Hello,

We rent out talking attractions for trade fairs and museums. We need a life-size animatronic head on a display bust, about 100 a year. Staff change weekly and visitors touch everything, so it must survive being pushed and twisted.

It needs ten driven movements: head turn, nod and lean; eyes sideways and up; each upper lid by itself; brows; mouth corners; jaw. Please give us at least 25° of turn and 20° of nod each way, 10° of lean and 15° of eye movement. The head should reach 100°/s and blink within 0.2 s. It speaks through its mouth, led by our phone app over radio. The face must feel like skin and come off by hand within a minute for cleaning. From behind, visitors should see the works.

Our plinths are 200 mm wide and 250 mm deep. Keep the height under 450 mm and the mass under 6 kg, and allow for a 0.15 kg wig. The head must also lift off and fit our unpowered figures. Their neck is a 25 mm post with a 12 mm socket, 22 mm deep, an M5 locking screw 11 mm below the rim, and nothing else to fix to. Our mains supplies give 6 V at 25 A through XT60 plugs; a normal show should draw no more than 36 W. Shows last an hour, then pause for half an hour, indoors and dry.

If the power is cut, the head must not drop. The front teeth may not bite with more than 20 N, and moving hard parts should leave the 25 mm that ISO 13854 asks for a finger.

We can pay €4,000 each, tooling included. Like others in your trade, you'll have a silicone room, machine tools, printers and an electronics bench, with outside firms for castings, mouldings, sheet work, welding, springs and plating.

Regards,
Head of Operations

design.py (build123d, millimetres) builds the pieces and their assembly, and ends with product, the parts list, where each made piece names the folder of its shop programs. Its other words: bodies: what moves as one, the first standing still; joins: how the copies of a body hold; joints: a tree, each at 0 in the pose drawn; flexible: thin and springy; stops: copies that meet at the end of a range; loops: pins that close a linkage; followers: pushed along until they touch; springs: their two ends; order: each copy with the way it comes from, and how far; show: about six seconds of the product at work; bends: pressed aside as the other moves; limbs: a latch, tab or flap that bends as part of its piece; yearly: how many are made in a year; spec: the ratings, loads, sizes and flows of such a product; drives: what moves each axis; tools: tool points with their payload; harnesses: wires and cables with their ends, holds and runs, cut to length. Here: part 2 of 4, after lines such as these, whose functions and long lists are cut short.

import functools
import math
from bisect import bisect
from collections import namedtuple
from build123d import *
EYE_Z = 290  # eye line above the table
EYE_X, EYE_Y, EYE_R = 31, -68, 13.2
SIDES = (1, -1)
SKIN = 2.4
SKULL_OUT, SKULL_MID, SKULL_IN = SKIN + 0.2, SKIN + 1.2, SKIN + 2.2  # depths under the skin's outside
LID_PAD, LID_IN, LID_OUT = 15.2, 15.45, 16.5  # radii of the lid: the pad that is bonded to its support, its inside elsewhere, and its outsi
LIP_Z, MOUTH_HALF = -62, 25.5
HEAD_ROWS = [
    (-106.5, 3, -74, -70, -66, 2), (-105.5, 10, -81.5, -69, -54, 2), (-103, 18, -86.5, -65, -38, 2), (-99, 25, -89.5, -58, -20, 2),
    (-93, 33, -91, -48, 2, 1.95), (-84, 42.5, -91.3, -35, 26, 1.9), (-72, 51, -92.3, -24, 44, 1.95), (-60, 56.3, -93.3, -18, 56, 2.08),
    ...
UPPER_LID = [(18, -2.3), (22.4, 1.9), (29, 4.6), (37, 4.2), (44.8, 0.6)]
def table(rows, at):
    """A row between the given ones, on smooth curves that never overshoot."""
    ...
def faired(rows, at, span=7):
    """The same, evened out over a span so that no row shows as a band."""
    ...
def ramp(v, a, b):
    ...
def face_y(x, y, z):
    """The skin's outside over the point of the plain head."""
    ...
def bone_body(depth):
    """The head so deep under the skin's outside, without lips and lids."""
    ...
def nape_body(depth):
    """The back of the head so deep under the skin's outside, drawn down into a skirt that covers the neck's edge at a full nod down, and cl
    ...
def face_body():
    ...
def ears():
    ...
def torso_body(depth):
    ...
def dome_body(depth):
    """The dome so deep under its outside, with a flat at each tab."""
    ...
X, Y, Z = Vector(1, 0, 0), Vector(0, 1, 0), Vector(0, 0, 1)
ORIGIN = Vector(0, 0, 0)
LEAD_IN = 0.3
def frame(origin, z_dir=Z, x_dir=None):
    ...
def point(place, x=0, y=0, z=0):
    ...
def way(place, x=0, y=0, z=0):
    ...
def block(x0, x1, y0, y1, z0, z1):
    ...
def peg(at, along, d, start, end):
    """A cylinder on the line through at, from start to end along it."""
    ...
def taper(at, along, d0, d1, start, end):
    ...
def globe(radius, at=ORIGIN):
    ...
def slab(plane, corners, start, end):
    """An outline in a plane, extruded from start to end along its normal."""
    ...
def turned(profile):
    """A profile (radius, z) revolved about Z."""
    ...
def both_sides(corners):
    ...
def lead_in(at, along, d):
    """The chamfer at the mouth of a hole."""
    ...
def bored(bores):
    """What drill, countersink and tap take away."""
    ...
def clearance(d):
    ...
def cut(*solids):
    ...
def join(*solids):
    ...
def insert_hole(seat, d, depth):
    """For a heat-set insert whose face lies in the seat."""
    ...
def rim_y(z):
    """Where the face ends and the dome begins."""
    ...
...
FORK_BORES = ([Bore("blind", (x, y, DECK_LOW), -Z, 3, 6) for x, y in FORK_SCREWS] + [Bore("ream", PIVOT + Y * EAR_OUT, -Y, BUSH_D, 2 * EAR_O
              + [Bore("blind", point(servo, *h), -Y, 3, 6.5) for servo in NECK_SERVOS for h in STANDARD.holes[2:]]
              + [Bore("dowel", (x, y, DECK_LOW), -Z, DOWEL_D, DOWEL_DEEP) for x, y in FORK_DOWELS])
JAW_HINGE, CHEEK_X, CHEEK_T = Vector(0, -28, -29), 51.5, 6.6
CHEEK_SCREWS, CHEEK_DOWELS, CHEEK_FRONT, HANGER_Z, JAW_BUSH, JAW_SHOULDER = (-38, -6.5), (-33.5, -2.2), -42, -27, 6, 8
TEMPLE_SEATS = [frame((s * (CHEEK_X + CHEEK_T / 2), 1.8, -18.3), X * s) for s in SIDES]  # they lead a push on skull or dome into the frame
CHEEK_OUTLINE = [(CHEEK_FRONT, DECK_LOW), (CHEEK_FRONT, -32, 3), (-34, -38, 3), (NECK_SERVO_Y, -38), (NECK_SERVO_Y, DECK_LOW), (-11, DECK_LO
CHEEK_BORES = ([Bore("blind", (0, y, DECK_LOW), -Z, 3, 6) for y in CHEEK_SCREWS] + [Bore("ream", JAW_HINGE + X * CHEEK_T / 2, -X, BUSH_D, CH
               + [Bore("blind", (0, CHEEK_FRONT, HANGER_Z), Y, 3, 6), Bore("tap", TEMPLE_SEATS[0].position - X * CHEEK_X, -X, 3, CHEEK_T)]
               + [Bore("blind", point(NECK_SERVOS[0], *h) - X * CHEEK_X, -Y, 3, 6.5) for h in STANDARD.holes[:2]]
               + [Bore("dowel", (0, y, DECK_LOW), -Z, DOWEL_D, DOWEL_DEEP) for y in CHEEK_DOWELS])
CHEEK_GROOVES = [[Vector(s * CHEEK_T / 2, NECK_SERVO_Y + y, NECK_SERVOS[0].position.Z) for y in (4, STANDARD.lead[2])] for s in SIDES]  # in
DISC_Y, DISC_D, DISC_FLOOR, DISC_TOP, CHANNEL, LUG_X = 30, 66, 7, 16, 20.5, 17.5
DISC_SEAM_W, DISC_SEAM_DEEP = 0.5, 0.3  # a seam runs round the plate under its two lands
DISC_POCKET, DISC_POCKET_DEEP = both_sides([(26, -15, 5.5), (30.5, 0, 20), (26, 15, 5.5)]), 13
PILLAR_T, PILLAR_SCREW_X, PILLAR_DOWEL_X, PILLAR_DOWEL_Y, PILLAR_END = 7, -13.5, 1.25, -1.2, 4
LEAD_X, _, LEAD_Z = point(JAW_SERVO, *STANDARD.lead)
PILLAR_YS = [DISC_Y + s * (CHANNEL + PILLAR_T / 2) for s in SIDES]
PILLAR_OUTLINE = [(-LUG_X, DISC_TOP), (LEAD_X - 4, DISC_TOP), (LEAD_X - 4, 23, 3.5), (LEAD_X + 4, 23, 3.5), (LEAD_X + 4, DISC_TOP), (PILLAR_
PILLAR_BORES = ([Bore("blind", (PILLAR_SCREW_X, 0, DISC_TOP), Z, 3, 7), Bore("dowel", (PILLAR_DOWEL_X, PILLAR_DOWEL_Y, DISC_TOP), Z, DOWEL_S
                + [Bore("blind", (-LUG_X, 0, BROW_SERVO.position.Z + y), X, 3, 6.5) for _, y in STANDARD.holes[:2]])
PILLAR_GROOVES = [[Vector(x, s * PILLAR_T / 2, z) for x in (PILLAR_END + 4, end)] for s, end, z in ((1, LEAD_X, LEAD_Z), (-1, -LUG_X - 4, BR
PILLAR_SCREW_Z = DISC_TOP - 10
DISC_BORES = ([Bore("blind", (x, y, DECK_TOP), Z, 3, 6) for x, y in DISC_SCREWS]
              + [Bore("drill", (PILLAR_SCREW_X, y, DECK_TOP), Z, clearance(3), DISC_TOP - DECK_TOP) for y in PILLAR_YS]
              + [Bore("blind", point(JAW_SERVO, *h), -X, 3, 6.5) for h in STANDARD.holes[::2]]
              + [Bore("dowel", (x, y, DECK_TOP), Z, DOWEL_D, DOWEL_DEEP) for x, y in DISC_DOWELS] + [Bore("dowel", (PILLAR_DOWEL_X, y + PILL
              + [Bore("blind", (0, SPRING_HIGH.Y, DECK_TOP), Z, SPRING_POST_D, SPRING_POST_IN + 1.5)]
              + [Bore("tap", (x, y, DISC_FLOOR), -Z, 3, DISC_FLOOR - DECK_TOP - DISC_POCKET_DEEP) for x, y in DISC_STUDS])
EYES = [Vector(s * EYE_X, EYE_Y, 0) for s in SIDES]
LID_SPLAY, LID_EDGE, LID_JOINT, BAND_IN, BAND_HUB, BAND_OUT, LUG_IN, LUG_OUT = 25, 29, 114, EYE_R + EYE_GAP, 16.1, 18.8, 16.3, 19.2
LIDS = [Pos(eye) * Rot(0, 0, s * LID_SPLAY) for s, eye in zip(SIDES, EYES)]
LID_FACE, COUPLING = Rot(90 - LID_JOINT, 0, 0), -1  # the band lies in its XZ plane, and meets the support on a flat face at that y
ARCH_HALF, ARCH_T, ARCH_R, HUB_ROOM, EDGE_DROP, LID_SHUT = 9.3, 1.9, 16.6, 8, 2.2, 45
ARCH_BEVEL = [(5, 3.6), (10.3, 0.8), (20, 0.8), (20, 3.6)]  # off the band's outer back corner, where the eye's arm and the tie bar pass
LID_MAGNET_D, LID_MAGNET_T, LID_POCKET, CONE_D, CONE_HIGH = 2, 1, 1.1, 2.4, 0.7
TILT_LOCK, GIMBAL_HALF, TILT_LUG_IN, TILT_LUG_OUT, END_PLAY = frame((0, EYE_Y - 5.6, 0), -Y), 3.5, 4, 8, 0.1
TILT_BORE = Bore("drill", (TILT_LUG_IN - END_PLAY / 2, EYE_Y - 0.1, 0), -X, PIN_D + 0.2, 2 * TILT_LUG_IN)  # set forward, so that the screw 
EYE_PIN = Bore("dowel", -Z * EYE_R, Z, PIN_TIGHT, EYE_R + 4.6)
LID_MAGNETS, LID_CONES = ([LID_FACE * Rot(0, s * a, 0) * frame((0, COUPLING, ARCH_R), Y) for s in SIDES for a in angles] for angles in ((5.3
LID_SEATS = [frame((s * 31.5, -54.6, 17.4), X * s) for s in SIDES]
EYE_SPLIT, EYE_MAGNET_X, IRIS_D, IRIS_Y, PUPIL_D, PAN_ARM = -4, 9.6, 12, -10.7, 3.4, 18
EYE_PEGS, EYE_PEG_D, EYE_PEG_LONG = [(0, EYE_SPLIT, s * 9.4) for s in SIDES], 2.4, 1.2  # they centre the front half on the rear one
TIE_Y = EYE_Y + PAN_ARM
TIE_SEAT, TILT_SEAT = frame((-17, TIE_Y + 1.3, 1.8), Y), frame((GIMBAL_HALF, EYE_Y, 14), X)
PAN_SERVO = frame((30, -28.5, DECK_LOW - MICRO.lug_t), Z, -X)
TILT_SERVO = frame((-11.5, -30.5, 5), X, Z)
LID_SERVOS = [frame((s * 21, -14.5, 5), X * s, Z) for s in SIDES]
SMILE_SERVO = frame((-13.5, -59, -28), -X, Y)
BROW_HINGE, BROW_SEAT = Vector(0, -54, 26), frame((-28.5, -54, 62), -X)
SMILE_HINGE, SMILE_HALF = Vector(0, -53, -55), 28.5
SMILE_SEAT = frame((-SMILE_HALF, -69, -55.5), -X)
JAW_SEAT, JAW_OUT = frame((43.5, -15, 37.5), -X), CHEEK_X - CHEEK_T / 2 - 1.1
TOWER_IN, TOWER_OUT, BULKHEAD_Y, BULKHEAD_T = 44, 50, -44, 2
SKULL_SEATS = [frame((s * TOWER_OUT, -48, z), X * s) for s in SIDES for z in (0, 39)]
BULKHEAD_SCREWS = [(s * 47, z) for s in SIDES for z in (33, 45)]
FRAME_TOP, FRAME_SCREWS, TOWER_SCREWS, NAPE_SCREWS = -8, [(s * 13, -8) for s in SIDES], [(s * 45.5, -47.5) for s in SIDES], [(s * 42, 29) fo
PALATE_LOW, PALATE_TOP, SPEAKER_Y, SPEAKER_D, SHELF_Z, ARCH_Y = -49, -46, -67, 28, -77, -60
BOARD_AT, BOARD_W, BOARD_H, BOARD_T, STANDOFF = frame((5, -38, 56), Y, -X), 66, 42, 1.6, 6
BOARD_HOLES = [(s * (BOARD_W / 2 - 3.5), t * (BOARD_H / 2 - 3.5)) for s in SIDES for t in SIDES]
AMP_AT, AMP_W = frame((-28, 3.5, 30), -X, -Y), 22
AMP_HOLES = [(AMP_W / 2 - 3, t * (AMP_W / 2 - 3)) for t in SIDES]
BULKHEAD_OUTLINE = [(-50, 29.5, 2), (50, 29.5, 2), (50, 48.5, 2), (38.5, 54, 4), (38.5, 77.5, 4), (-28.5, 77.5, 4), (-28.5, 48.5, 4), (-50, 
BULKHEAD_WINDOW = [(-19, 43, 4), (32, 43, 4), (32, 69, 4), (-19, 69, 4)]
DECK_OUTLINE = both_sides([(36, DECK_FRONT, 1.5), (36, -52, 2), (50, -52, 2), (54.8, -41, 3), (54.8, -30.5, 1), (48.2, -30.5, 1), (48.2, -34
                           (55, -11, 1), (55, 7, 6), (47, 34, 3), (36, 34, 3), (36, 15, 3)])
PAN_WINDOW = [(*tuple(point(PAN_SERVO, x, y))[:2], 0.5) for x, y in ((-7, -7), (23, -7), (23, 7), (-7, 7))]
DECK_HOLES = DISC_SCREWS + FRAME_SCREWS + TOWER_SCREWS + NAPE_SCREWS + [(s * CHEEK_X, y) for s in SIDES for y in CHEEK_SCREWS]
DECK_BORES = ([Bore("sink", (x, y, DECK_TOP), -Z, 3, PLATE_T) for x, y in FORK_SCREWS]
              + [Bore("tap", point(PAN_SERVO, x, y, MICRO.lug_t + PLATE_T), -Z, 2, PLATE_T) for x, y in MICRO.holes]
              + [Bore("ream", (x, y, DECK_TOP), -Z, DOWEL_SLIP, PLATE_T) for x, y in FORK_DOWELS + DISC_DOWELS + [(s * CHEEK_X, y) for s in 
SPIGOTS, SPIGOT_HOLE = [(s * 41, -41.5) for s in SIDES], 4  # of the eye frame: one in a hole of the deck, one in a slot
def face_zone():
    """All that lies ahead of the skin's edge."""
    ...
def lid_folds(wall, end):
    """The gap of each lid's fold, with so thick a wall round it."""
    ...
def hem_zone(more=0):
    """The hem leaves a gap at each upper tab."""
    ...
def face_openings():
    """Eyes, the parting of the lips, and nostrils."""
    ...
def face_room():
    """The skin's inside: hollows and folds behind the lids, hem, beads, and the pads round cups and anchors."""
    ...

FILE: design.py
def make_skin_insert(tip, long, magnet_d, magnet_t):
    """A stem with a magnet's pocket, under a flange through whose holes the silicone runs."""
    with BuildPart() as part:
        add(turned([(0, -long), (tip / 2, -long), (STEM_ROOT / 2, 0), (FLANGE_D / 2, 0), (FLANGE_D / 2, FLANGE_T), (0, FLANGE_T)]))
        cut(peg(ORIGIN, Z, magnet_d + 0.2, -long, magnet_t - long))
        with BuildSketch():
            with PolarLocations(FLANGE_HOLE_R, FLANGE_HOLES):
                Circle(FLANGE_HOLE_D / 2)
        extrude(amount=FLANGE_T, mode=Mode.SUBTRACT)
    return part.part


def make_skin_anchor():
    return make_skin_insert(STEM_TIP, STEM_LONG, DRAG_D, DRAG_T)


def make_magnet_cup():
    return make_skin_insert(MAGNET_D + 2.2, THIN_T, MAGNET_D, THIN_T)


def face_inserts():
    """What stands in the mould when the face is pressed."""
    cup, anchor = make_magnet_cup(), make_skin_anchor()
    return [seat * cup for seat in CUP_SEATS] + [seat * anchor for seat in ANCHOR_SEATS]


def face_outside():
    """The solid face with its ears, as far as its rounded edge."""
    zone = face_zone()
    with BuildPart() as part:
        add(face_body())
        add(zone, mode=Mode.INTERSECT)
        fillet([edge for edge in part.faces().sort_by(SortBy.AREA)[-1].edges() if edge.length > 100], RIM_ROUND)
        add(ears())
    return part.part


def make_face_skin():
    outside, room, openings, inserts = face_outside(), face_room(), face_openings() + lid_folds(0, 16), face_inserts()
    with BuildPart() as part:
        add(outside)
        cut(room, openings, inserts)
    return part.part


def make_eyelash(side):
    """A strip of fibres that follows the edge of the upper lid."""
    edge, count = Edge.make_spline([Vector(x, 0, z + 0.75) for x, z in UPPER_LID]), 22

    def root(share):
        p = edge @ share
        half, front, widest, _, n = faired(HEAD_ROWS, p.Z)
        return Vector(side * p.X, face_y(p.X, widest - (widest - front) * (1 - (p.X / half) ** n) ** (1 / n), p.Z) - 0.55, p.Z)

    shares = [0.1 + 0.88 * k / count for k in range(count + 1)]
    with BuildPart() as part:
        add(Solid.make_loft([Wire.make_polygon([root(t) + Vector(0, y, z) for y, z in ((0.4, -0.7), (0.65, 0.7), (-0.6, 0.7), (-0.6, -0.7))]) for t in shares], ruled=True))
        for a, b in zip(shares, shares[1:]):
            at, long, fan = (root(a) + root(b)) / 2, 3 + 3 * ramp(a, 0.05, 0.6), side * (0.8 * a - 0.25)
            add(Solid.make_loft([Wire.make_polygon([at + Vector(fan * out * long + u * w, -out * long, up * long + v * w) for u, v in ((-1, -0.7), (1, -0.7), (0, 1))])
                                 for out, up, w in ((0, 0, 0.42), (0.55, 0, 0.45), (1, 0.32, 0.12))], ruled=True))
    return part.part


def make_dome():
    with BuildPart() as part:
        add(dome_body(0))
        cut(dome_body(DOME_WALL))
        split(bisect_by=RIM_PLANE.offset(SEAM))
        split(bisect_by=Plane.XY.offset(DOME_Z))
        cut([tab * peg((TAB_DOME, 0, 0), Z, TAB_HOLE, -1, 3) for tab in TABS])
    return part.part


def make_dome_tab():
    with BuildPart() as part:
        add(slab(Plane.XY, TAB_OUTLINE, -TAB_T, 0))
        cut(bored(TAB_BORES))
    return part.part


def magnet_boss(seat):
    return seat * peg(ORIGIN, -Z, MAGNET_D + 3, 0, THIN_T + MAGNET_T + 1.2)


def magnet_pocket(seat):
    """A magnet's hole in a dish. At the sides of the head, a groove leads the cup into it from the front."""
    floor = -THIN_T - 0.05
    grooves = [block(0, -math.copysign(CUP_GROOVE_LONG, seat.position.X), -CUP_GROOVE_HALF, CUP_GROOVE_HALF, floor, 1)] if abs(way(seat, z=1).X) > 0.9 else []
    return seat * peg(ORIGIN, -Z, MAGNET_HOLE, 0, THIN_T + MAGNET_T).fuse(taper(ORIGIN, Z, PAD_D + 0.4, PAD_D + 2.4, floor, 1), *grooves)


def make_skull_cover():
    """Forehead, temples and cheekbones under the skin; the right half is mirrored"""
    right = lambda seats: [seat for seat in seats if seat.position.X < 1]
    zone = slab(Plane.YZ, [(-130, 130), (-130, -53), (-72, -53, 8), (-48, SKULL_LOW, 12), (RIM_Y, SKULL_LOW), (RIM_Y, DOME_Z), (rim_y(130), 130)], -90, 0).cut(hem_zone(0.2))
    with BuildSketch(Plane.XZ.offset(55)) as cutouts:
        with Locations((-31.5, 4.5)):
            RectangleRounded(40, 42, 11)
        with Locations((-26.5, 22.5), (-30.5, -51.5)):
            RectangleRounded(18, 31, 8)
    pads = [seat * peg(ORIGIN, Z, 10, 0, 10) for seat in right(SKULL_SEATS)] + [seat * taper(ORIGIN, Z, 7, 17, 0, 10) for seat in right(TEMPLE_SEATS)]
    pads += [tab * block(-16, -2, -7, 7, 0, 6) for tab in right(TABS)]
    with BuildPart() as part:
        add(bone_body(SKULL_OUT))
        cut(bone_body(SKULL_IN).cut(*pads, *map(magnet_boss, right(SECURING))))
        add(zone, mode=Mode.INTERSECT)
        extrude(cutouts.sketch, amount=60, mode=Mode.SUBTRACT)
        cut(slab(Plane.YZ, ORBIT_TRIM, -60, -40))
        cut([magnet_pocket(seat) for seat in right(SECURING)])
        cut([tab * slab(Plane.XY, [(-15.3, -8.8, 4), (5, -8.8), (5, 8.8), (-15.3, 8.8, 4)], -5, 0) for tab in right(TABS)])
        heads = [seat * Pos(0, 0, 4) for seat in SKULL_SEATS + TEMPLE_SEATS] + [tab * Pos(TAB_SKULL, 0, TAB_SCREW_UP) for tab in TABS]
        cut([head * turned([(0, -5), (1.7, -5), (1.7, -1.66), (3.45, 0.09), (3.45, 4), (0, 4)]) for head in right(heads)])
        mirror(about=Plane.YZ)
    return part.part


def make_nape_shell():
    ledges = [block(x - math.copysign(4.5, x), math.copysign(70, x), y - 4.5, y + 4.5, DECK_LOW - 6, DECK_LOW) for x, y in NAPE_SCREWS]
    with BuildPart() as part:
        add(nape_body(SKULL_OUT))
        cut(nape_body(SKULL_IN).cut(*ledges, *map(magnet_boss, NAPE_SECURING)))
        add(slab(Plane.YZ, NAPE_OUTLINE, -90, 90), mode=Mode.INTERSECT)
        fillet([edge for edge in part.faces().sort_by(Axis.Z)[0].edges() if edge.length > 20], NAPE_ROUND)
        cut(*map(magnet_pocket, NAPE_SECURING))
        cut(slab(Plane.XZ, [(CABLE_X - 6.5, 0), (CABLE_X - 6.5, -20, 4.5), (CABLE_X + 6.5, -20, 4.5), (CABLE_X + 6.5, 0)], -100, -50))
        tongue = slab(Plane.XY, both_sides([(4.4, 2.5), (3.4, -2), (3.4, -9.5), (4.4, -9.5), (4.4, -11)]), -4, 0)
        add(CABLE_REST * (tongue & slab(Plane.YZ, [(3, 1), (3, -3.8), (-2, -3.8), (-12, -1.6), (-12, 1)], -5, 5)))
        cut([insert_hole(Pos(x, y, DECK_LOW), 3, 6) for x, y in NAPE_SCREWS])
    return part.part


def between_flanks(inset):
    slant = lambda z: math.hypot(1, FLANK_SPLAY, table(FLANK_ROWS, z + 1)[0] - table(FLANK_ROWS, z)[0])

    def section(y):
        sides = [Edge.make_spline([Vector(s * (x - inset * slant(z) + FLANK_SPLAY * y), y, z) for z, x in FLANK_ROWS]) for s in SIDES]
        return Wire([*sides, *(Edge.make_line(sides[0] @ end, sides[1] @ end) for end in (0, 1))])
    return Solid.make_loft([section(-110), section(110)], ruled=True)


def bib_zone():
    return between_flanks(0) & slab(Plane.YZ, [(-105, BIB_END), (0, BIB_END), (0, COLLAR_END), (105, COLLAR_END), (105, NECK_TOP), (-5, NECK_TOP), (-40, NECK_FRONT), (-105, NECK_FRONT)], -130, 130)


def neck_room():
    """The neck skin's inside, with its buttons."""
    stem, head = BUTTON_D / 2 - 0.1, BUTTON_HEAD / 2
    button = turned([(0, 1), (stem, 1), (stem, -BUTTON_LONG), (head, -BUTTON_LONG), (head, -BUTTON_LONG - 0.8), (stem - 1, -BUTTON_LONG - BUTTON_TIP), (0, -BUTTON_LONG - BUTTON_TIP)])
    with BuildPart() as part:
        add(torso_body(SKIN))
        cut([seat * button for seat in BUTTONS])
    return part.part


def make_neck_skin():
    room = neck_room()
    with BuildPart() as part:
        add(torso_body(0))
        add(bib_zone(), mode=Mode.INTERSECT)
        cut(room)
    return part.part


def keyed(grow, start, end):
    """The section of an XT60 connector, so much larger all round."""
    u, v = SOCKET_W / 2 + grow, SOCKET_H / 2 + grow
    return slab(Plane.XY, both_sides([(u, -v), (u, v - 2.4), (u - 2.4, v)]), start, end)


def bust_body(depth):
    """The closed bust so deep under its outside, with a cap on the neck and a flat on the back."""
    limits = block(-120, 120, -105, PANEL_Y - depth, BUST_FOOT + depth, BUST_TOP - depth)
    body = (torso_body(SKIN + 0.05 + depth) & (between_flanks(depth) & limits)).solid()
    return body.fillet(BUST_ROUND - depth, body.faces().sort_by(Axis.Z)[0].edges())


def make_bust_shell():
    with BuildPart() as part:
        add(bust_body(0))
        cut(bust_body(BUST_WALL), slab(Plane.XY, FLOOR_OPENING, BUST_FOOT, BUST_FOOT + BUST_WALL))
        cut(slab(Plane.XY, NECK_OPENING, NECK_FLOOR, 0), slab(Plane.XZ, THROAT, -THROAT_Y, 100), bored(BUTTON_BORES))
        cut([insert_hole(frame((x, y, BUST_FOOT), -Z), 3, BUST_WALL) for x, y in BUST_SCREWS])
        # The panel's opening, and a hole for the key that frees the head
        cut(slab(Plane.XZ, PANEL_OPENING, -100, -70), peg((0, 40, POST_TOP + LOCK_Z), Y, KEY_HOLE, 0, 60))
        cut([insert_hole(frame((u, PANEL_Y, PANEL_Z + v), Y), 3, BUST_WALL + 1) for u, v in PANEL_SCREWS])
    return part.part


def make_panel():
    """Its outer face is z = 0."""
    with BuildPart() as part:
        add(slab(Plane.XY, PANEL_OUTLINE, -PANEL_T, 0))
        cut(Pos(SWITCH_X, 0) * slab(Plane.XY, SWITCH_OPENING, -PANEL_T, 0), peg((FUSE_X, 0, 0), -Z, FUSE_D + 0.2, 0, PANEL_T))
        cut([Pos(s * SOCKET_X, 0) * keyed(0.2, -PANEL_T, 0) for s in SIDES], [peg((u, v, 0), -Z, clearance(3), 0, PANEL_T) for u, v in PANEL_SCREWS], bored(PANEL_BORES))
    return part.part


# ---------------------------------------------------------------- stand, neck and frame

def make_base_plate():
    with BuildPart() as part:
        add(slab(Plane.XY, BASE_OUTLINE, 0, BASE_T))
        cut(*bored(BASE_BORES))
    return part.part


def make_post():
    with BuildPart() as part:
        Cylinder(POST_D / 2, POST_LONG, align=(Align.CENTER, Align.CENTER, Align.MAX))
        chamfer(part.edges().filter_by(GeomType.CIRCLE), 0.5)
        cut(turned([(0, 0), (PLUG_D / 2 + 0.5, 0), (PLUG_D / 2, -0.5), (PLUG_D / 2, -PLUG_LONG - 2), (5.9, -PLUG_LONG - 2), (5.9, -PLUG_LONG - 4), (0, -PLUG_LONG - 7.55)]))
        cut(*bored(POST_BORES))
    return part.part


def make_neck_shaft():
    with BuildPart() as part:
        add(turned([(0, SHAFT_TOP), *SHAFT_PROFILE, (0, -PLUG_LONG)]))  # the journal takes two 608 bearings
        cut(block(-8, 8, PLUG_FLAT, 8, -PLUG_LONG, ARM_T), block(-9, 9, PLUG_FLAT, 9, STOP_FLAT_Z, JOURNAL_Z), *bored([SHAFT_BORE]))
    return part.part


def make_turn_arm():
    with BuildPart() as part:
        with BuildSketch():
            Circle(10)
            with Locations(ARM_TIP):
                Circle(4)
            lean = math.degrees(math.acos((10 - 4) / ARM_R))
            left, right = (X.rotate(Axis.Z, ARM_ANGLE + s * lean) for s in SIDES)
            Polygon(right * 10, ARM_TIP + right * 4, ARM_TIP + left * 4, left * 10, align=None)
        extrude(amount=ARM_T)
        cut(peg(ORIGIN, Z, PLUG_D + 0.1, 0, ARM_T).cut(block(-8, 8, PLUG_FLAT + 0.05, 8, 0, ARM_T)), *bored(ARM_BORES))
    return part.part


def make_bearing_spacer():
    with BuildPart() as part:
        add(turned([(SPACER_BORE / 2, 0), (5.75, 0), (5.75, SPACER_LONG), (SPACER_BORE / 2, SPACER_LONG)]))
    return part.part


def make_bush(long):
    """Its flange lies under z = 0."""
    r, bore = (BUSH_D + BUSH_PRESS) / 2, BUSH_BORE / 2
    with BuildPart() as part:
        add(turned([(bore, -1), (BUSH_FLANGE / 2, -1), (BUSH_FLANGE / 2, 0), (r, 0), (r, long - 0.3), (r - 0.3, long), (bore, long)]))
    return part.part


def make_yoke():
    with BuildPart() as part:
        add(slab(Plane.YZ, YOKE_OUTLINE, -EAR_OUT, EAR_OUT))
        cut(block(-EAR_IN, EAR_IN, -40, 40, YOKE_FLOOR, 0))
        seat, slip, step = SEAT_D / 2, SLIP_D / 2, SEAT_DEEP - BEARING_W
        cut(Pos(0, 0, YOKE_LOW) * turned([(0, 0), (slip + SEAT_LEAD, 0), (slip, SEAT_LEAD), (slip, step), (seat, step), (seat, SEAT_DEEP),
                                          (SEAT_HOLE / 2, SEAT_DEEP), (SEAT_HOLE / 2, 40), (0, 40)]))
        cut(*bored(YOKE_BORES))
    return part.part


def make_turn_servo_plate():
    tip = PLUG_FLAT / math.cos(math.radians(TURN_STOP))
    root = tip + SEAT_HOLE / 2 * math.tan(math.radians(TURN_STOP))
    nose = slab(Plane.XY, [(0, tip), *both_sides([(SEAT_HOLE / 2, root)])], YOKE_LOW - PLATE_T, YOKE_LOW)
    with BuildPart() as part:
        add(slab(Plane.XY, TURN_PLATE_OUTLINE, YOKE_LOW - PLATE_T, YOKE_LOW))
        cut([peg((x, y, YOKE_LOW), -Z, clearance(3), 0, PLATE_T) for x, y in YOKE_SCREWS], peg((0, 0, YOKE_LOW), -Z, SEAT_HOLE, 0, PLATE_T).cut(nose))
        cut(bored(TURN_PLATE_BORES))
    return part.part


def make_cross():
    with BuildPart() as part:
        with BuildSketch():
            RectangleRounded(2 * CROSS_HALF, 2 * CROSS_HALF, 4)
        extrude(amount=CROSS_T / 2, both=True)
        cut(*bored(CROSS_BORES))
    return part.part


def make_balance_spring():
    with BuildPart() as part:
        add(peg(ORIGIN, Z, SPRING_D, 0, SPRING_LONG))
        cut(peg(ORIGIN, Z, SPRING_D - 2 * SPRING_WIRE, 0, SPRING_LONG))
    return part.part


def make_head_fork():
    with BuildPart() as part:
        add(slab(Plane.YZ, FORK_OUTLINE, -FORK_HALF, FORK_HALF))
        cut(*bored(FORK_BORES))
    return part.part


def lead_groove(start, end, normal):
    """The groove for a servo's lead, between two points of a face."""
    return frame(start, normal, end - start) * block(0, (end - start).length, -GROOVE_W / 2, GROOVE_W / 2, -GROOVE_DEEP, GROOVE_DEEP)


def make_cheek_block():
    with BuildPart() as part:
        add(slab(Plane.YZ, CHEEK_OUTLINE, -CHEEK_T / 2, CHEEK_T / 2))
        cut([lead_groove(*ends, X) for ends in CHEEK_GROOVES], *bored(CHEEK_BORES))
    return part.part


def make_deck():
    with BuildPart() as part:
        add(slab(Plane.XY, DECK_OUTLINE, DECK_LOW, DECK_TOP))
        cut(slab(Plane.XY, PAN_WINDOW, DECK_LOW, DECK_TOP), [peg((x, y, DECK_LOW), Z, clearance(3), 0, PLATE_T) for x, y in DECK_HOLES])
        cut(*bored(DECK_BORES))
        with BuildSketch(Plane.XY.offset(DECK_LOW)):
            with Locations(SPIGOTS[0]):
                Circle(SPIGOT_HOLE / 2)
            with Locations(SPIGOTS[1]):
                SlotOverall(SPIGOT_HOLE + 1, SPIGOT_HOLE)
        extrude(amount=PLATE_T, mode=Mode.SUBTRACT)
    return part.part

def make_round_plate():
    with BuildPart() as part:
        add(peg((0, DISC_Y, 0), Z, DISC_D, DECK_TOP, DISC_TOP))
        with BuildSketch(Plane((0, DISC_Y, DISC_FLOOR))):
            Circle(DISC_D / 2 + 1)
            Circle(DISC_D / 2 - DISC_SEAM_DEEP, mode=Mode.SUBTRACT)
        extrude(amount=DISC_SEAM_W, mode=Mode.SUBTRACT)
        cut(block(-40, 40, DISC_Y - CHANNEL, DISC_Y + CHANNEL, DISC_FLOOR, 20), block(LUG_X, 40, -10, 70, DISC_FLOOR, 20))
        cut(block(LEAD_X - 4, LEAD_X + 4, -10, DISC_Y, DISC_TOP - 3, 20), block(LEAD_X, 40, DISC_Y - CHANNEL - GROOVE_DEEP, DISC_Y, LEAD_Z - GROOVE_W / 2, 20))
        cut(Pos(0, DISC_Y) * slab(Plane.XY, DISC_POCKET, DECK_TOP, DECK_TOP + DISC_POCKET_DEEP))
        cut([peg((PILLAR_SCREW_X, y, 0), Z, 6.5, DECK_TOP, PILLAR_SCREW_Z) for y in PILLAR_YS], *bored(DISC_BORES))
    return part.part


def make_servo_pillar():
    with BuildPart() as part:
        add(slab(Plane.XZ, PILLAR_OUTLINE, -PILLAR_T / 2, PILLAR_T / 2))
        cut([lead_groove(*ends, Y) for ends in PILLAR_GROOVES], *bored(PILLAR_BORES))
    return part.part


def make_bulkhead():
    sheet = Plane.XZ.offset(-BULKHEAD_Y)
    with BuildPart() as part:
        add(slab(sheet, BULKHEAD_OUTLINE, -BULKHEAD_T, 0))
        cut(slab(sheet, BULKHEAD_WINDOW, -BULKHEAD_T, 0), [peg((x, BULKHEAD_Y, z), Y, 2.6, 0, BULKHEAD_T) for x, z in BULKHEAD_SCREWS])
        cut([peg(point(BOARD_AT, u, v), -Y, 4.2, 0, STANDOFF) for u, v in BOARD_HOLES])  # for self-clinching M2.5 standoffs
    return part.part


# ---------------------------------------------------------------- eyes, brows and mouth

def micro_wall():
    """A wall under the lugs of a micro servo, and the window and pilot holes in it."""
    wall = block(MICRO.near - 7, MICRO.far + 6, -9, 9, -WALL_T, 0)
    return wall, [block(MICRO.near - 0.5, MICRO.far + 0.5, -6.8, 6.8, -21, 0), *(peg((x, y, 0), -Z, PILOT_D, 0, 5) for x, y in MICRO.holes)]


def make_lug_block():
    """It fills the lead's slot once the servo is in. The lug's screw draws its flange against the back of the wall."""
    near = MICRO.far + 0.7
    with BuildPart() as part:
        add(slab(Plane.XY, [(near, -5), (SLOT_END + 2, -5, 2), (SLOT_END + 2, 5, 2), (near, 5)], -WALL_T - 2, -WALL_T))
        add(block(near, SLOT_END - 0.2, 0.2 - SLOT_HALF, SLOT_HALF - 0.2, -WALL_T, -0.3))
        chamfer(part.edges().group_by(Axis.Z)[-1], LEAD_IN)
        cut(peg((*MICRO.holes[1], 0), -Z, PILOT_D, 0, WALL_T + 2))
    return part.part


def make_eye_frame():
    wall, window = micro_wall()
    crown = slab(Plane.XY, [(SLOT_END, -7), (SLOT_END + 2, -4.5), (SLOT_END + 2, 4.5), (SLOT_END, 7)], -WALL_T, 0)
    window.append(block(MICRO.far, SLOT_END, -SLOT_HALF, SLOT_HALF, -WALL_T, 0))
    with BuildPart() as part:
        add(slab(Plane.XY, both_sides([(36.5, DECK_FRONT), (36.5, -52), (TOWER_OUT, -52), (TOWER_OUT, -43), (42, -36), (42, -3.4, 3)]), DECK_TOP, FRAME_TOP))
        cut(slab(Plane.XY, PAN_WINDOW, DECK_TOP, FRAME_TOP), block(9, 36.5, DECK_FRONT, -30, DECK_TOP, FRAME_TOP))
        join(*[servo * solid for servo in (TILT_SERVO, *LID_SERVOS) for solid in (wall, crown)])
        # Keel under the gimbal, with the lugs of the tilt pin
        add(slab(Plane.YZ, [(-72, -18), (-38.5, -18), (-38.5, DECK_TOP), (-37, DECK_TOP), (-37, FRAME_TOP), (-42, FRAME_TOP), (-43, -14.5, 2), (-72, -14.5)], -TILT_LUG_OUT, TILT_LUG_OUT))
        add(slab(Plane.XY, both_sides([(16.5, -78), (16.5, -72), (TILT_LUG_OUT, -64)]), -18, -14.5))
        for s, lid in zip(SIDES, LIDS):
            add(slab(Plane.YZ, [(EYE_Y - 3.5, -16), (EYE_Y + 3.5, -16), (EYE_Y + 3.5, 3.5, 3.4), (EYE_Y - 3.5, 3.5, 3.4)], s * TILT_LUG_IN, s * TILT_LUG_OUT))
            add(lid * slab(Plane.YZ, [(-2.3, -16), (5.7, -16), (2.3, 2.3, 2.2), (-2.3, 2.3, 2.2)], -s * LUG_IN, -s * LUG_OUT))
            add(lid * slab(Plane.YZ, [(-2.3, -2.3, 2.2), (8, -3.5), (8, 3.5), (-2.3, 2.3, 2.2)], s * LUG_IN, s * LUG_OUT))
            # Tower for the brow rocker, the bulkhead and the skull cover
            join(block(s * TOWER_IN, s * TOWER_OUT, -52, BULKHEAD_Y, FRAME_TOP, 48), block(s * 41.5, s * TOWER_IN, -52, BULKHEAD_Y, FRAME_TOP, -5))
            add([slab(Plane.YZ, [(-51, z - 5), (-51, z + 5), (-58, z + 3.8, 2.5), (-58, z - 3.8, 2.5)], s * TOWER_IN, s * 48) for z in (0, BROW_HINGE.Z)])
            cut(peg(BROW_HINGE, X * s, PIN_TIGHT, 40, 52), lid * peg(ORIGIN, X, PIN_TIGHT, -22, 22), lid * peg(ORIGIN, X * s, 4.2, LUG_OUT, 26))
            cut([lid * lead_in(X * t * LUG_OUT, -X * t, PIN_D) for t in SIDES], lead_in(BROW_HINGE + X * s * 48, -X * s, PIN_D), lead_in((s * TILT_LUG_OUT, EYE_Y, 0), -X * s, PIN_CLOSE))
        for u, v in AMP_HOLES:
            at = point(AMP_AT, u, v)
            join(peg(at, X, 5.4, 0, 8), block(-21, -17.8, -7.5, -1.8, at.Z - 9, at.Z + 2.7))
            cut(peg(at, X, PILOT_D, 0, 6.5))
        cut(*[servo * hole for servo in (TILT_SERVO, *LID_SERVOS) for hole in window])
        cut(peg((0, EYE_Y, 0), X, PIN_CLOSE, -9, 9), [insert_hole(seat, 3, 5) for seat in SKULL_SEATS])
        add([peg((x, y, DECK_TOP), Z, 8, 0, 5) for x, y in FRAME_SCREWS])
        add([Pos(x, y, DECK_TOP) * turned([*shank(SPIGOT_HOLE - 0.2, PLATE_T - 0.5), (SPIGOT_HOLE / 2 - 0.1, 0), (0, 0)]) for x, y in SPIGOTS])
        cut([insert_hole(frame((x, y, DECK_TOP), -Z), 3, 5) for x, y in FRAME_SCREWS + TOWER_SCREWS])
        cut([peg((x, BULKHEAD_Y, z), -Y, PILOT_D, 0, 6) for x, z in BULKHEAD_SCREWS], [PAN_SERVO * peg((x, y, 0), Z, 2.8, 0, 6) for x, y in MICRO.holes])
    return part.part


def make_eye_gimbal():
    """Tilts on one pin between the eyes; a stem reaches into each ball."""
    with BuildPart() as part:
        add(slab(Plane.YZ, [(EYE_Y - 3.3, 17.3, 3.2), (EYE_Y - 3.3, -7, 4), (TIE_Y + 1.5, -7), (TIE_Y + 1.5, -3), (EYE_Y + 3.3, -3, 5), (EYE_Y + 3.3, 17.3, 3.2)], -GIMBAL_HALF, GIMBAL_HALF))
        add(peg(TILT_BORE.at, -X, 5, 0, 1))
        add(slab(Plane.XY, both_sides([(12, TIE_Y - 7), (25, TIE_Y - 2.5), (EYE_X + 2, TIE_Y - 2.5), (EYE_X + 2, TIE_Y + 1.5)]), -7, -3))
        for eye in EYES:
            join(block(eye.X - 2, eye.X + 2, EYE_Y, TIE_Y, -7, -3), peg(eye, Z, 5.4, -7, 1.7))
            cut(peg(eye, Z, PIN_CLOSE, -8, 2), lead_in(eye - Z * 7, Z, PIN_CLOSE))
        add(TILT_LOCK * peg(ORIGIN, -Z, 6, 0, 3))  # for the set screw that holds the pin
        cut(*bored([TILT_BORE]), lead_in(TILT_BORE.at, -X, TILT_BORE.d), insert_hole(TILT_SEAT, 2, 5), insert_hole(TILT_LOCK, 2, 5))
    return part.part


def make_eye_rear():
    with BuildPart() as part:
        add(globe(EYE_R))
        split(bisect_by=Plane.ZX.offset(EYE_SPLIT))
        add(slab(Plane.XY, both_sides([(3, 10), (2.3, PAN_ARM + 2.3, 2.2)]), 2, 4.2))
        add([taper(at, -Y, EYE_PEG_D, EYE_PEG_D - 0.6, 0, EYE_PEG_LONG) for at in EYE_PEGS])
        cut(peg(ORIGIN, Z, 14, -7.2, 1.8), slab(Plane.XY, both_sides([(3, 0), (11, 15)]), -7.2, 1.8))
        cut(*bored([EYE_PIN]), peg(ORIGIN, Z, 1.5, 0, 15))  # the pin goes in from below as far as the step; a punch from above drives it out
        cut(peg((0, PAN_ARM, 0), Z, PIN_CLOSE, 0, 5), lead_in((0, PAN_ARM, 4.2), -Z, PIN_CLOSE))
        cut([peg((s * EYE_MAGNET_X, EYE_SPLIT, 0), Y, SMALL_HOLE, 0, SMALL_T) for s in SIDES])
    return part.part


def make_eye_front():
    with BuildPart() as part:
        add(globe(EYE_R))
        split(bisect_by=Plane.XZ.offset(-EYE_SPLIT))
        cut(peg((0, IRIS_Y, 0), -Y, IRIS_D + 0.1, 0, 4), taper((0, IRIS_Y, 0), Y, PUPIL_D + 1, 13, 0, EYE_SPLIT - IRIS_Y))
        cut([peg((s * EYE_MAGNET_X, EYE_SPLIT, 0), -Y, SMALL_HOLE, 0, SMALL_T) for s in SIDES])
        cut([taper(at, -Y, EYE_PEG_D + 0.2, EYE_PEG_D - 0.5, 0, EYE_PEG_LONG + 0.3) for at in EYE_PEGS])
    return part.part


def make_iris():
    with BuildPart() as part:
        add(globe(EYE_R))
        add(peg((0, IRIS_Y, 0), -Y, IRIS_D, 0, 4), mode=Mode.INTERSECT)
        cut(peg((0, IRIS_Y, 0), -Y, PUPIL_D, 0, 4))
    return part.part


def make_tie_bar():
    with BuildPart() as part:
        add(block(-EYE_X + 5, EYE_X - 5, TIE_Y - 1.5, TIE_Y + 1.3, 0, 3.6))
        for s in SIDES:
            add(slab(Plane.XY, [(s * (EYE_X - 8), TIE_Y - 1.5), (s * (EYE_X + 2.3), TIE_Y - 2.3, 2.1), (s * (EYE_X + 2.3), TIE_Y + 2.3, 2.1), (s * (EYE_X - 8), TIE_Y + 1.3)], 0, 6.2))
            cut(block(s * (EYE_X - 4.5), s * 40, -60, -40, 1.8, 4.4), peg((s * EYE_X, TIE_Y, 0), Z, PIN_TIGHT, -1, 7), lead_in((s * EYE_X, TIE_Y, 6.2), -Z, PIN_D))
        add(TIE_SEAT * peg(ORIGIN, -Z, 6, 0, 4.5))
        cut(insert_hole(TIE_SEAT, 2, 4.5))
    return part.part


def lid_arch(start, end):
    """The thick part of band and support that holds their four magnets."""
    return LID_FACE * (peg(ORIGIN, Y, 2 * BAND_OUT, start, end) & slab(Plane.XZ, both_sides([(ARCH_HALF, 5), (ARCH_HALF, 15.5), (7.2, 20)]), -5, 5))


def lid_cone(grow):
    return taper(ORIGIN, Z, CONE_D + 2 * grow, CONE_D - 2 * CONE_HIGH, 0, CONE_HIGH + grow)


def make_lid_band(side):
    seat = LIDS[0].inverse() * LID_SEATS[0]
    with BuildPart() as part:
        # The outer leg is cranked forward, clear of the eye's arm when it looks down and inward
        add(LID_FACE * (peg(ORIGIN, Y, 2 * BAND_HUB - 0.1, -1.8, 2.4) & block(-20, 20, -5, 5, 0, 20)))
        cut(LID_FACE * block(-20, 0, -5, 0, -1, 20), LID_FACE * block(0, ARCH_HALF + 0.3, -5, COUPLING, -1, 20), LID_FACE * block(0, 20, 0.8, 5, -1, 10.8))
        join(lid_arch(COUPLING, 3.6), peg(ORIGIN, X, 5, BAND_IN, BAND_HUB), peg(ORIGIN, -X, 5, BAND_IN, BAND_HUB), seat * peg(ORIGIN, -Z, 5.8, 0, 4.5))
        cut(LID_FACE * slab(Plane.XY, ARCH_BEVEL, HUB_ROOM, BAND_OUT))
        x, y, z = LID_SEATS[0].position
        add(LIDS[0].inverse() * slab(Plane.YZ, [(y - 0.5, z + 2.7), (y - 5.6, z - 1.6), (y - 6.6, z - 4.6), (y - 4, z - 6), (y + 1.5, z - 2.2)], x - 4.5, x))
        cut(globe(BAND_IN - 0.05), peg(ORIGIN, X, PIN_FREE, -20, 20), [lead_in(X * s * BAND_HUB, -X * s, PIN_D) for s in SIDES], insert_hole(seat, 2, 4.5))
        cut(seat * peg(ORIGIN, Z, 5, 0, 2.5), seat * peg(ORIGIN, Z, 9.4, 2.5, 9))
        cut([magnet * peg(ORIGIN, Z, LID_MAGNET_D + 0.2, 0, LID_POCKET) for magnet in LID_MAGNETS], [cone * lid_cone(0.15) for cone in LID_CONES])
        if side < 0:
            mirror(about=Plane.YZ, mode=Mode.REPLACE)
    return part.part


def make_lid_support():
    """A slice of a sphere inside the silicone lid. It is bonded to the lid's pad, and slides behind the corners of the eye."""
    edge, joint = ((-30 * math.cos(math.radians(a)), 30 * math.sin(math.radians(a)) - drop) for a, drop in ((LID_EDGE, EDGE_DROP), (LID_JOINT, 0)))
    with BuildPart() as part:
        add(Rot(0, 90, 0) * globe(LID_PAD - 0.03))
        add(slab(Plane.YZ, [(0, -EDGE_DROP), (0, 0), joint, (-20, 30), edge], -20, 20), mode=Mode.INTERSECT)
        cut([LID_FACE * block(s * ARCH_HALF, s * 20, -3.8, 1, 0, 20) for s in SIDES], LID_FACE * block(-20, 20, COUPLING, 1, 0, 20), peg(ORIGIN, X, HUB_ROOM, -20, 20))
        join(lid_arch(COUPLING - ARCH_T, COUPLING), [cone * lid_cone(0) for cone in LID_CONES])
        cut(Rot(0, 90, 0) * globe(BAND_IN), [magnet * peg(ORIGIN, -Z, LID_MAGNET_D + 0.2, 0, LID_POCKET) for magnet in LID_MAGNETS])
        cut(*[peg(ORIGIN, Y.rotate(Axis.Z, s * LID_SPLAY), 2 * EYE_R + 0.3, 0, 20) for s in SIDES])  # so that it leaves either ball straight forward
    return part.part


def carrier(seat):
    r, top, low = STEM_ROOT / 2 + 1, -PAD_T - 0.4, -STEM_LONG - DRAG_T - 1.2
    return seat * turned([(0, top), (r, top), (r, -STEM_LONG - 0.6), (DRAG_D / 2 + 1.3, low), (0, low)])


def anchor_notch(seat):
    """It grips the anchor's stem above and below, and leaves it free sideways. The magnet lies in its floor."""
    flanks = both_sides([(STEM_TIP / 2 + 0.15, -STEM_LONG - 0.1), (STEM_ROOT / 2 + 0.2, 0)])
    return [seat * slab(Plane.YZ, flanks, -6.5, 6.5).fuse(peg(ORIGIN, -Z, DRAG_D + 0.2, 1, STEM_LONG + DRAG_T))]


def make_brow_rocker():
    y, z, top = BROW_HINGE.Y, BROW_HINGE.Z, BROW_SEAT.position
    with BuildPart() as part:
        add(peg(BROW_HINGE, X, 6, 0.2 - TOWER_IN, TOWER_IN - 0.2))
        add(slab(Plane.YZ, [(y - 6, z), (y + 2.5, z), (y + 3.1, top.Z + 3.1, 3), (y - 3.1, top.Z + 3.1, 3)], top.X, top.X + 5))
        for seat in BROW_SEATS:
            tip = point(seat, z=-STEM_LONG - DRAG_T)
            join(slab(Plane.YZ, [(y, z - 2.8), (y, z + 2.8), (tip.Y, tip.Z + 2.5), (tip.Y, tip.Z - 1.5)], tip.X - 3, tip.X + 3), carrier(seat))
            cut(anchor_notch(seat))
        cut([peg(BROW_HINGE, X * s, PIN_FREE, 36, 45) for s in SIDES], [lead_in(BROW_HINGE + X * s * (TOWER_IN - 0.2), -X * s, PIN_FREE) for s in SIDES], insert_hole(BROW_SEAT, 2, 5))
    return part.part


def make_smile_rocker():
    y, z = SMILE_HINGE.Y, SMILE_HINGE.Z
    with BuildPart() as part:
        add(peg(SMILE_HINGE, X, 5.4, -SMILE_HALF, SMILE_HALF))
        for s, seat in zip(SIDES, SMILE_SEATS):
            tip = point(seat, z=-STEM_LONG - DRAG_T)
            join(slab(Plane.YZ, [(y + 3, z - 3, 2.9), (y + 3, z + 3, 2.9), (tip.Y - 1, tip.Z + 3), (tip.Y - 1, tip.Z - 3)], s * (SMILE_HALF - 4.5), s * SMILE_HALF), carrier(seat))
            cut(anchor_notch(seat), peg(SMILE_HINGE, X * s, PIN_FREE, 20.5, 30), lead_in(SMILE_HINGE + X * s * SMILE_HALF, -X * s, PIN_FREE))
        add(SMILE_SEAT * peg(ORIGIN, -Z, 6, 0, 4.5))
        cut(insert_hole(SMILE_SEAT, 2, 4.5))
    return part.part


def make_upper_jaw():
    """The palate, hung from the cheek blocks; it carries speaker, smile servo and smile rocker."""
    wall, window = micro_wall()
    with BuildPart() as part:
        add(slab(Plane.XY, both_sides([(17, -86, 14), (22.5, -62, 10), (22.5, -57), (32, -57), (32, -49)]), PALATE_LOW, PALATE_TOP))
        add(peg((0, SPEAKER_Y, PALATE_TOP), Z, SPEAKER_D + 3, 0, 2))
        join(SMILE_SERVO * wall, block(-13.5, -9, -52, -49, PALATE_TOP, -36), block(-34, -9, -52, -49, -41, -36.8))
        add(slab(Plane.XZ, [(-9, -36), (-9, -39.8), (-14.6, -39.8), (-14.6, PALATE_TOP), (-19, PALATE_TOP), (-19, -36)], 49, 72.5))
        for s in SIDES:
            add(slab(Plane.YZ, [(-57, -59, 3.5), (-49, -59, 3.5), (-49, -44), (-57, PALATE_TOP)], s * (SMILE_HALF + 0.2), s * (SMILE_HALF + 4.2)))
            hanger = [(SMILE_HALF + 0.2, PALATE_LOW), (SMILE_HALF + 4.2, PALATE_LOW), (44, -28), (41, DECK_LOW), (37, DECK_LOW), (37, -22), (SMILE_HALF + 0.2, -44)]
            add(slab(Plane.XZ, [(s * u, v) for u, v in hanger], 46, 53))
            ear = [(37, -52), (43, -52), (47.8, CHEEK_FRONT - 3), (54.6, CHEEK_FRONT - 3), (54.6, CHEEK_FRONT), (44, CHEEK_FRONT), (37, -49)]
            add(slab(Plane.XY, [(s * u, v) for u, v in ear], HANGER_Z - 4, HANGER_Z + 4))
            cut(peg((s * CHEEK_X, CHEEK_FRONT, HANGER_Z), -Y, clearance(3), 0, 4))
        cut(*[SMILE_SERVO * hole for hole in window], Pos(0, 0, 5) * SMILE_SERVO * window[0], peg(SMILE_HINGE, X, PIN_TIGHT, -40, 40))
        cut(peg((0, SPEAKER_Y, PALATE_TOP), Z, SPEAKER_D + 0.2, 0, 6), [lead_in(SMILE_HINGE + X * s * (SMILE_HALF + 4.2), -X * s, PIN_D) for s in SIDES])
        with BuildSketch(Plane((0, SPEAKER_Y, PALATE_LOW))):
            Circle(2)
            with PolarLocations(7, 6):
                Circle(2)
        extrude(amount=3, mode=Mode.SUBTRACT)
    return part.part


def make_lower_jaw():
    y, z, top = JAW_HINGE.Y, JAW_HINGE.Z, JAW_SEAT.position
    ramus = [(y + 5.5, z + 5.5, 5), (y - 5.5, z + 5.5, 5), (y - 8, -52, 20), (-52, -68), (-52, -80), (-35, -76), (y + 2, -50, 20)]
    shelf = block(-60, 60, -100, ARCH_Y, SHELF_Z - 2.5, SHELF_Z).cut(peg((0, ARCH_Y, 0), Z, 24, -90, -60))
    arms = [slab(Plane.YZ, ramus, s * (JAW_OUT - 4.5), s * JAW_OUT) & bone_body(SKULL_MID) for s in SIDES]
    lever = [(z + 1, y + 0.2, 11.6, JAW_OUT - 4.5, JAW_OUT), (-17, y + 2.1, 9.6, JAW_OUT - 4, JAW_OUT), (-7, y + 4, 10, JAW_OUT - 4, JAW_OUT), (7, y + 6, 9, 46, 50), (top.Z, top.Y, 6, 46, 50)]
    with BuildPart() as part:
        add(bone_body(SKULL_OUT))
        cut(bone_body(SKULL_IN).cut(shelf, CHIN_SEAT * taper(ORIGIN, -Z, PAD_D + 8, PAD_D, 0, STEM_LONG + DRAG_T + 1.2)))
        add(slab(Plane.YZ, [(-110, -70), (-34, -66), (-34, -76), (-54, -89), (-72, -112), (-110, -112)], -70, 70), mode=Mode.INTERSECT)
        join(*arms)
        add(Solid.make_loft([Wire.make_polygon([(x0, v - w / 2, h), (x1, v - w / 2, h), (x1, v + w / 2, h), (x0, v + w / 2, h)]) for h, v, w, x0, x1 in lever], ruled=True))
        add(JAW_SEAT * peg(ORIGIN, -Z, 7, 0, 50 - top.X))
        add([peg(JAW_HINGE, X * s, 9, JAW_OUT - 6, JAW_OUT) for s in SIDES])
        cut([insert_hole(frame(JAW_HINGE + X * s * JAW_OUT, X * s), 3, 6) for s in SIDES], insert_hole(JAW_SEAT, 2, 5))
        cut(CHIN_SEAT * peg(ORIGIN, Z, PAD_D + 2, -PAD_T - 0.2, 2), anchor_notch(CHIN_SEAT))
    return part.part


def make_teeth(half, deep, root, bite, widths):
    """An arch of gum from the root's level, with teeth up or down to the bite."""
    toward = math.copysign(1, bite - root)
    arch = Edge.make_spline([Vector(half * math.sin(a), ARCH_Y - deep * math.cos(a)) for a in (k * math.pi / 16 for k in range(9))])
    with BuildPart() as part:
        with BuildSketch(Plane((0, ARCH_Y, root))):
            Ellipse(half + 3, deep + 3)
            Ellipse(half - 3.5, deep - 3.5, mode=Mode.SUBTRACT)
            split(bisect_by=Plane.XZ)
        extrude(amount=6 * toward)
        for k, wide in enumerate(widths):
            share = (sum(widths[:k]) + wide / 2) / arch.length
            tooth = block(0.15 - wide / 2, wide / 2 - 0.15, -1.4 - 0.3 * k, 1.4 + 0.3 * k, root + 3 * toward, bite)
            tooth = tooth.fillet(1.2, tooth.edges())
            at, along = arch @ share, arch % share
            add([frame((s * at.X, at.Y, 0), Z, (s * along.X, along.Y, 0)) * tooth for s in SIDES])
    return part.part


def make_upper_teeth():
    return make_teeth(19, 24, PALATE_LOW, LIP_Z - 1, (8, 6.5, 6.5, 6, 6.2))


def make_lower_teeth():
    return make_teeth(18, 22, SHELF_Z, LIP_Z - 1.6, (5.5, 5.8, 6.4, 6.4, 6.6))


def make_controller_board():
    with BuildPart() as part:
        with BuildSketch():
            Rectangle(BOARD_W, BOARD_H)
            with Locations(*BOARD_HOLES):
                Circle(1.35, mode=Mode.SUBTRACT)
        extrude(amount=BOARD_T)
    return part.part


def make_amplifier_board():
    with BuildPart() as part:
        with BuildSketch():
            Rectangle(AMP_W, AMP_W)
            with Locations(*AMP_HOLES):
                Circle(1.2, mode=Mode.SUBTRACT)
        extrude(amount=BOARD_T)
    return part.part


# ---------------------------------------------------------------- bought parts

def spline_teeth(servo, start, end):
    count = 2 * servo.teeth
    return slab(Plane.XY, [tuple((X * (SPLINE_D / 2 - 0.3 * (k % 2))).rotate(Axis.Z, 360 * k / count))[:2] for k in range(count)], start, end)


def make_servo_case(servo):
    near, far, half = servo.near, servo.far, servo.half
    sides = lambda inset: [(x, s * (half - inset), 1.5 - inset) for x, s in ((near + inset, -1), (far - inset, -1), (far - inset, 1), (near + inset, 1))]
    with BuildPart() as part:
        add(slab(Plane.XY, sides(0), -servo.below, servo.above))
        chamfer(part.edges().group_by(Axis.Z)[0] + part.edges().group_by(Axis.Z)[-1], 0.6)
        a, b, w = near - servo.lug, far + servo.lug, half - 0.8
        add(slab(Plane.XY, [(a, -w, 1.5), (b, -w, 1.5), (b, w, 1.5), (a, w, 1.5)], 0, servo.lug_t))
        join(peg(ORIGIN, Z, 2 * half - 2, 0, servo.boss), peg((half, 0, 0), Z, half, 0, servo.boss - 1))
        x, _, z = servo.lead
        add(block(x, x - servo.lead_way, -2.8, 2.8, z - 1.6, z + 1.6))
        cut([peg((x, y, 0), Z, servo.hole_d, 0, servo.lug_t) for x, y in servo.holes], peg(ORIGIN, Z, SPLINE_D + 0.1, servo.boss - 6, servo.boss))
        # Seams of the gear cover and of the bottom, and the four screws that close the case
        for level in (servo.lug_t + 1.5, z + 2.2):
            cut(block(near - 1, far + 1, -half - 1, half + 1, level, level + 0.3).cut(slab(Plane.XY, sides(0.2), level, level + 0.3)))
        for spot in [frame((x, s * (half - 2.6), 1.2 - servo.below), -Z) for x in (near + 2.6, far - 2.6) for s in SIDES]:
            cut(spot * peg(ORIGIN, Z, 3.6, 0, 2).cut(taper(ORIGIN, Z, 3.2, 2.8, 0, 1.1).cut(block(-0.9, 0.9, -0.2, 0.2, 0.4, 2), block(-0.2, 0.2, -0.9, 0.9, 0.4, 2))))
    return part.part


def make_servo_output(servo):
    top = servo.horn_z - 1.5
    with BuildPart() as part:
        join(peg(ORIGIN, Z, SPLINE_D + 0.04, servo.boss - 5.95, servo.boss + 0.2), spline_teeth(servo, servo.boss, top))
        cut(peg((0, 0, top), -Z, servo.screw, 0, 6))
    return part.part


def make_servo_horn(servo):
    seat, top, d = servo.horn_z, servo.horn_z + servo.rise, servo.link.d
    long, half = servo.arms[-1] + d + 1, d + 0.8
    with BuildPart() as part:
        add(peg(ORIGIN, Z, servo.hub, servo.boss + 0.4, top))
        add(slab(Plane.XY, [(0, 0.4 - servo.hub / 2), (long, -half, half - 0.1), (long, half, half - 0.1), (0, servo.hub / 2 - 0.4)], top - servo.horn_t, top))
        cut(spline_teeth(servo, servo.boss, seat - 1.5), peg(ORIGIN, Z, servo.screw + 0.2, 0, top), [peg((r, 0, top), -Z, d, 0, servo.horn_t) for r in servo.arms])
        if servo.rise:
            cut(peg(ORIGIN, Z, 6.5, seat, top))
    return part.part


def make_rod_end(link):
    """The ball's centre is the origin; the shank runs along +X."""
    neck = link.gap - 1
    with BuildPart() as part:
        join(peg(ORIGIN, Z, link.ring, -link.wide / 2, link.wide / 2), taper(ORIGIN, X, link.wide - 0.1, link.shank, link.ball / 2 + 0.1, neck), peg(ORIGIN, X, link.shank, neck, link.long))
        cut(globe(link.ball / 2 + 0.03), peg(ORIGIN, X, link.d, neck - 0.3, link.long))
    return part.part


def make_rod_ball(link):
    with BuildPart() as part:
        add(globe(link.ball / 2))
        add(block(-5, 5, -5, 5, 0.1 - link.top, link.top), mode=Mode.INTERSECT)
        add(taper(ORIGIN, Z, link.foot, link.d + 1, -link.up, 0.1 - link.top))
        cut(peg(ORIGIN, Z, link.d + 0.1, -6, 6))
    return part.part


def make_spring_post(high):
    """Its origin is the middle of its eye, so high above the face that it is screwed into."""
    r = SPRING_POST_D / 2
    with BuildPart() as part:
        add(turned([*shank(SPRING_POST_D, high + SPRING_POST_IN), (r, r, r - 0.1), (0, r)]))
        cut([block(s * 0.75, s * 3, -3, 3, -4, 3) for s in SIDES], peg(ORIGIN, X, 1.6, -3, 3))
    return part.part


def shank(d, length):
    return [(0, -length), (0.38 * d, -length), (d / 2, 0.12 * d - length)]


def hex_socket(flats, top, depth):
    return slab(Plane.XY, [tuple((X * (flats / math.sqrt(3))).rotate(Axis.Z, 60 * k))[:2] for k in range(6)], top - depth, top)


def make_pan_screw(d, length, tapping=False):
    head, high = {2: (4, 1.6), 2.2: (4.2, 1.8), 2.5: (5, 2.1), 3: (5.6, 2.4)}[d]
    tip = [(0, -length), (0.2, -length), (d / 2, 0.8 * d - length)] if tapping else shank(d, length)
    with BuildPart() as part:
        add(turned([*tip, (d / 2, 0), (head / 2, 0), (head / 2, 0.8 * high, 0.45 * high), (head / 4, high), (0, high)]))
        cut(*[Rot(0, 0, a) * slab(Plane.XZ, both_sides([(0.08 * head, 0.35 * high), (0.28 * head, high)]), -0.06 * head, 0.06 * head) for a in (0, 90)])
    return part.part


def make_button_screw(d, length):
    with BuildPart() as part:
        add(turned([*shank(d, length), (d / 2, 0), (0.95 * d, 0), (0.95 * d, 0.1 * d), (0.6 * d, 0.55 * d, 0.35 * d), (0, 0.55 * d)]))
        cut(hex_socket({2.5: 1.5, 3: 2, 5: 3}[d], 0.55 * d, 0.35 * d))
    return part.part


def make_countersunk_screw(d, length):
    with BuildPart() as part:
        add(turned([*shank(d, length), (d / 2, -0.62 * d), (1.12 * d, 0), (0, 0)]))
        cut(hex_socket({3: 2, 5: 3}[d], 0, 0.4 * d))
    return part.part


def make_set_screw(d, length):
    with BuildPart() as part:
        add(turned([*shank(d, length), (d / 2, 0), (0, 0)]))
        cut(hex_socket(d / 2, 0, 0.6 * d))
    return part.part


def make_shoulder_screw(shoulder):
    """Its origin is the shoulder's end."""
    r = SHOULDER_D / 2
    with BuildPart() as part:
        add(turned([*shank(3, 5), (1.5, 0), (r, 0), (r, shoulder), (3.5, shoulder), (3.5, shoulder + 3, 0.4), (0, shoulder + 3)]))
        cut(hex_socket(2, shoulder + 3, 2))
    return part.part


def make_round(d, start, end, edge=0.2):
    """A dowel pin, magnet, foot or threaded rod."""
    with BuildPart() as part:
        add(peg(ORIGIN, Z, d, start, end))
        chamfer(part.edges().filter_by(GeomType.CIRCLE), edge)
    return part.part


def make_pushrod(d, long):
    return make_round(d, -long, 0)


def make_knurled_pin(long, knurl, head=False):
    """The knurl is at the end that goes in last. A head stops the pin."""
    top = PIN_HEAD if head else [(0, 0)]
    with BuildPart() as part:
        add(turned([*shank(PIN_D, long), (PIN_D / 2, -knurl), (KNURL_D / 2, 0.2 - knurl), (KNURL_D / 2, 0), *top]))
    return part.part


def make_headed_pin(long):
    with BuildPart() as part:
        add(turned([*shank(PIN_D, long), (PIN_D / 2, 0), *PIN_HEAD]))
    return part.part


def make_ring(bore, d, start, end):
    """A washer, insert, standoff or bearing ring."""
    with BuildPart() as part:
        add(peg(ORIGIN, Z, d, start, end))
        cut(peg(ORIGIN, Z, bore, start, end))
    return part.part


def make_speaker():
    r = SPEAKER_D / 2
    with BuildPart() as part:
        add(turned([(0, 1), (4, 1.6), (r - 2, 0), (r, 0), (r, 2.4), (8, 3.2), (8, 5), (0, 5)]))
    return part.part


def make_stop_switch():
    with BuildPart() as part:
        join(slab(Plane.XY, both_sides([(9.5, -6.35, 1), (9.5, 6.35, 1)]), -11, 0), block(-10.5, 10.5, -7.5, 7.5, 0, 2))
        add([slab(Plane.XZ, [(s * 9.4, -7), (s * 10.1, -PANEL_T - 0.3), (s * 9.4, -PANEL_T - 0.3)], -2.5, 2.5) for s in SIDES])
        add(slab(Plane.XZ, [(-8.3, 2), (8.3, 2), (8.3, 5.1), (0, 3.1), (-8.3, 3.1)], -5, 5))
        add([block(s * 3.1, s * 3.9, -2.4, 2.4, -17.1, -11) for s in SIDES])
    return part.part


def make_power_socket(inlet):
    """XT60 with a flange. The inlet has the pins, the outlet the shrouded bushes."""
    poles = [Vector(0, s * SOCKET_PITCH / 2) for s in SIDES]
    with BuildPart() as part:
        join(slab(Plane.XY, both_sides([(8, -17, 4), (8, 17, 4)]), 0, 2.5), keyed(0, -8, 0), [peg(at, -Z, 4.2, 8, SOCKET_TAGS) for at in poles])
        cut([peg((0, s * SOCKET_SCREW, 0), Z, clearance(2.5), 0, 3) for s in SIDES])
        if inlet:
            cut(keyed(-0.9, -5, 3).cut(*[peg(at, Z, 3.5, -5, 1.5) for at in poles]))
        else:
            add(keyed(-1, 2.5, 10).cut(*[peg(at, Z, 3.5, 3, 10) for at in poles]))
    return part.part


def make_fuse_holder():
    with BuildPart() as part:
        add(turned([(0, -25), (5, -25), (5, -11), (FUSE_D / 2, -11), (FUSE_D / 2, 0), (7.5, 0), (7.5, 2.5), (6, 2.5), (6, 9, 1), (0, 9)]))
        add([block(-1.4, 1.4, s * 2.8, s * 3.2, -FUSE_TAGS, -25) for s in SIDES])
    return part.part


def make_power_plug():
    """XT60 with an angled boot; its cable leaves along -Y."""
    with BuildPart() as part:
        add(keyed(0, 2.5, 12).cut(keyed(-0.9, 2.5, 10.1)))
        add([peg((0, s * SOCKET_PITCH / 2, 0), Z, 3.54, 3.5, 11) for s in SIDES])
        add(slab(Plane.YZ, both_sides([(9, 12, 1), (9, PLUG_ELBOW + 5.5, 3)]), -5, 5))
        add(taper(Z * PLUG_ELBOW, -Y, 9, 6.5, 0, PLUG_TAIL))
    return part.part


def make_tie_mount():
    """The bundle lies along X, over the bridge."""
    with BuildPart() as part:
        add(slab(Plane.XY, both_sides([(5, -5, 1), (5, 5, 1)]), 0, 1))
        add(slab(Plane.XZ, both_sides([(3.8, 1), (3, MOUNT_HIGH, 0.6)]), -2, 2))
        cut(block(-1.6, 1.6, -3, 3, 1, MOUNT_HIGH - 1))
    return part.part


def make_nut(d, flats, high):
    with BuildPart() as part:
        add(hex_socket(flats, high, high))
        cut(peg(ORIGIN, Z, d, 0, high))
    return part.part

# ---------------------------------------------------------------- where each copy goes, in the order of assembly

HEAD = Pos(0, 0, EYE_Z)
places, bodies, joins, joints, loops, limbs, followers, rods = {}, {"bust": []}, [], [], [], [], [], {}


def xyz(v):
    return [round(c, 4) for c in v]
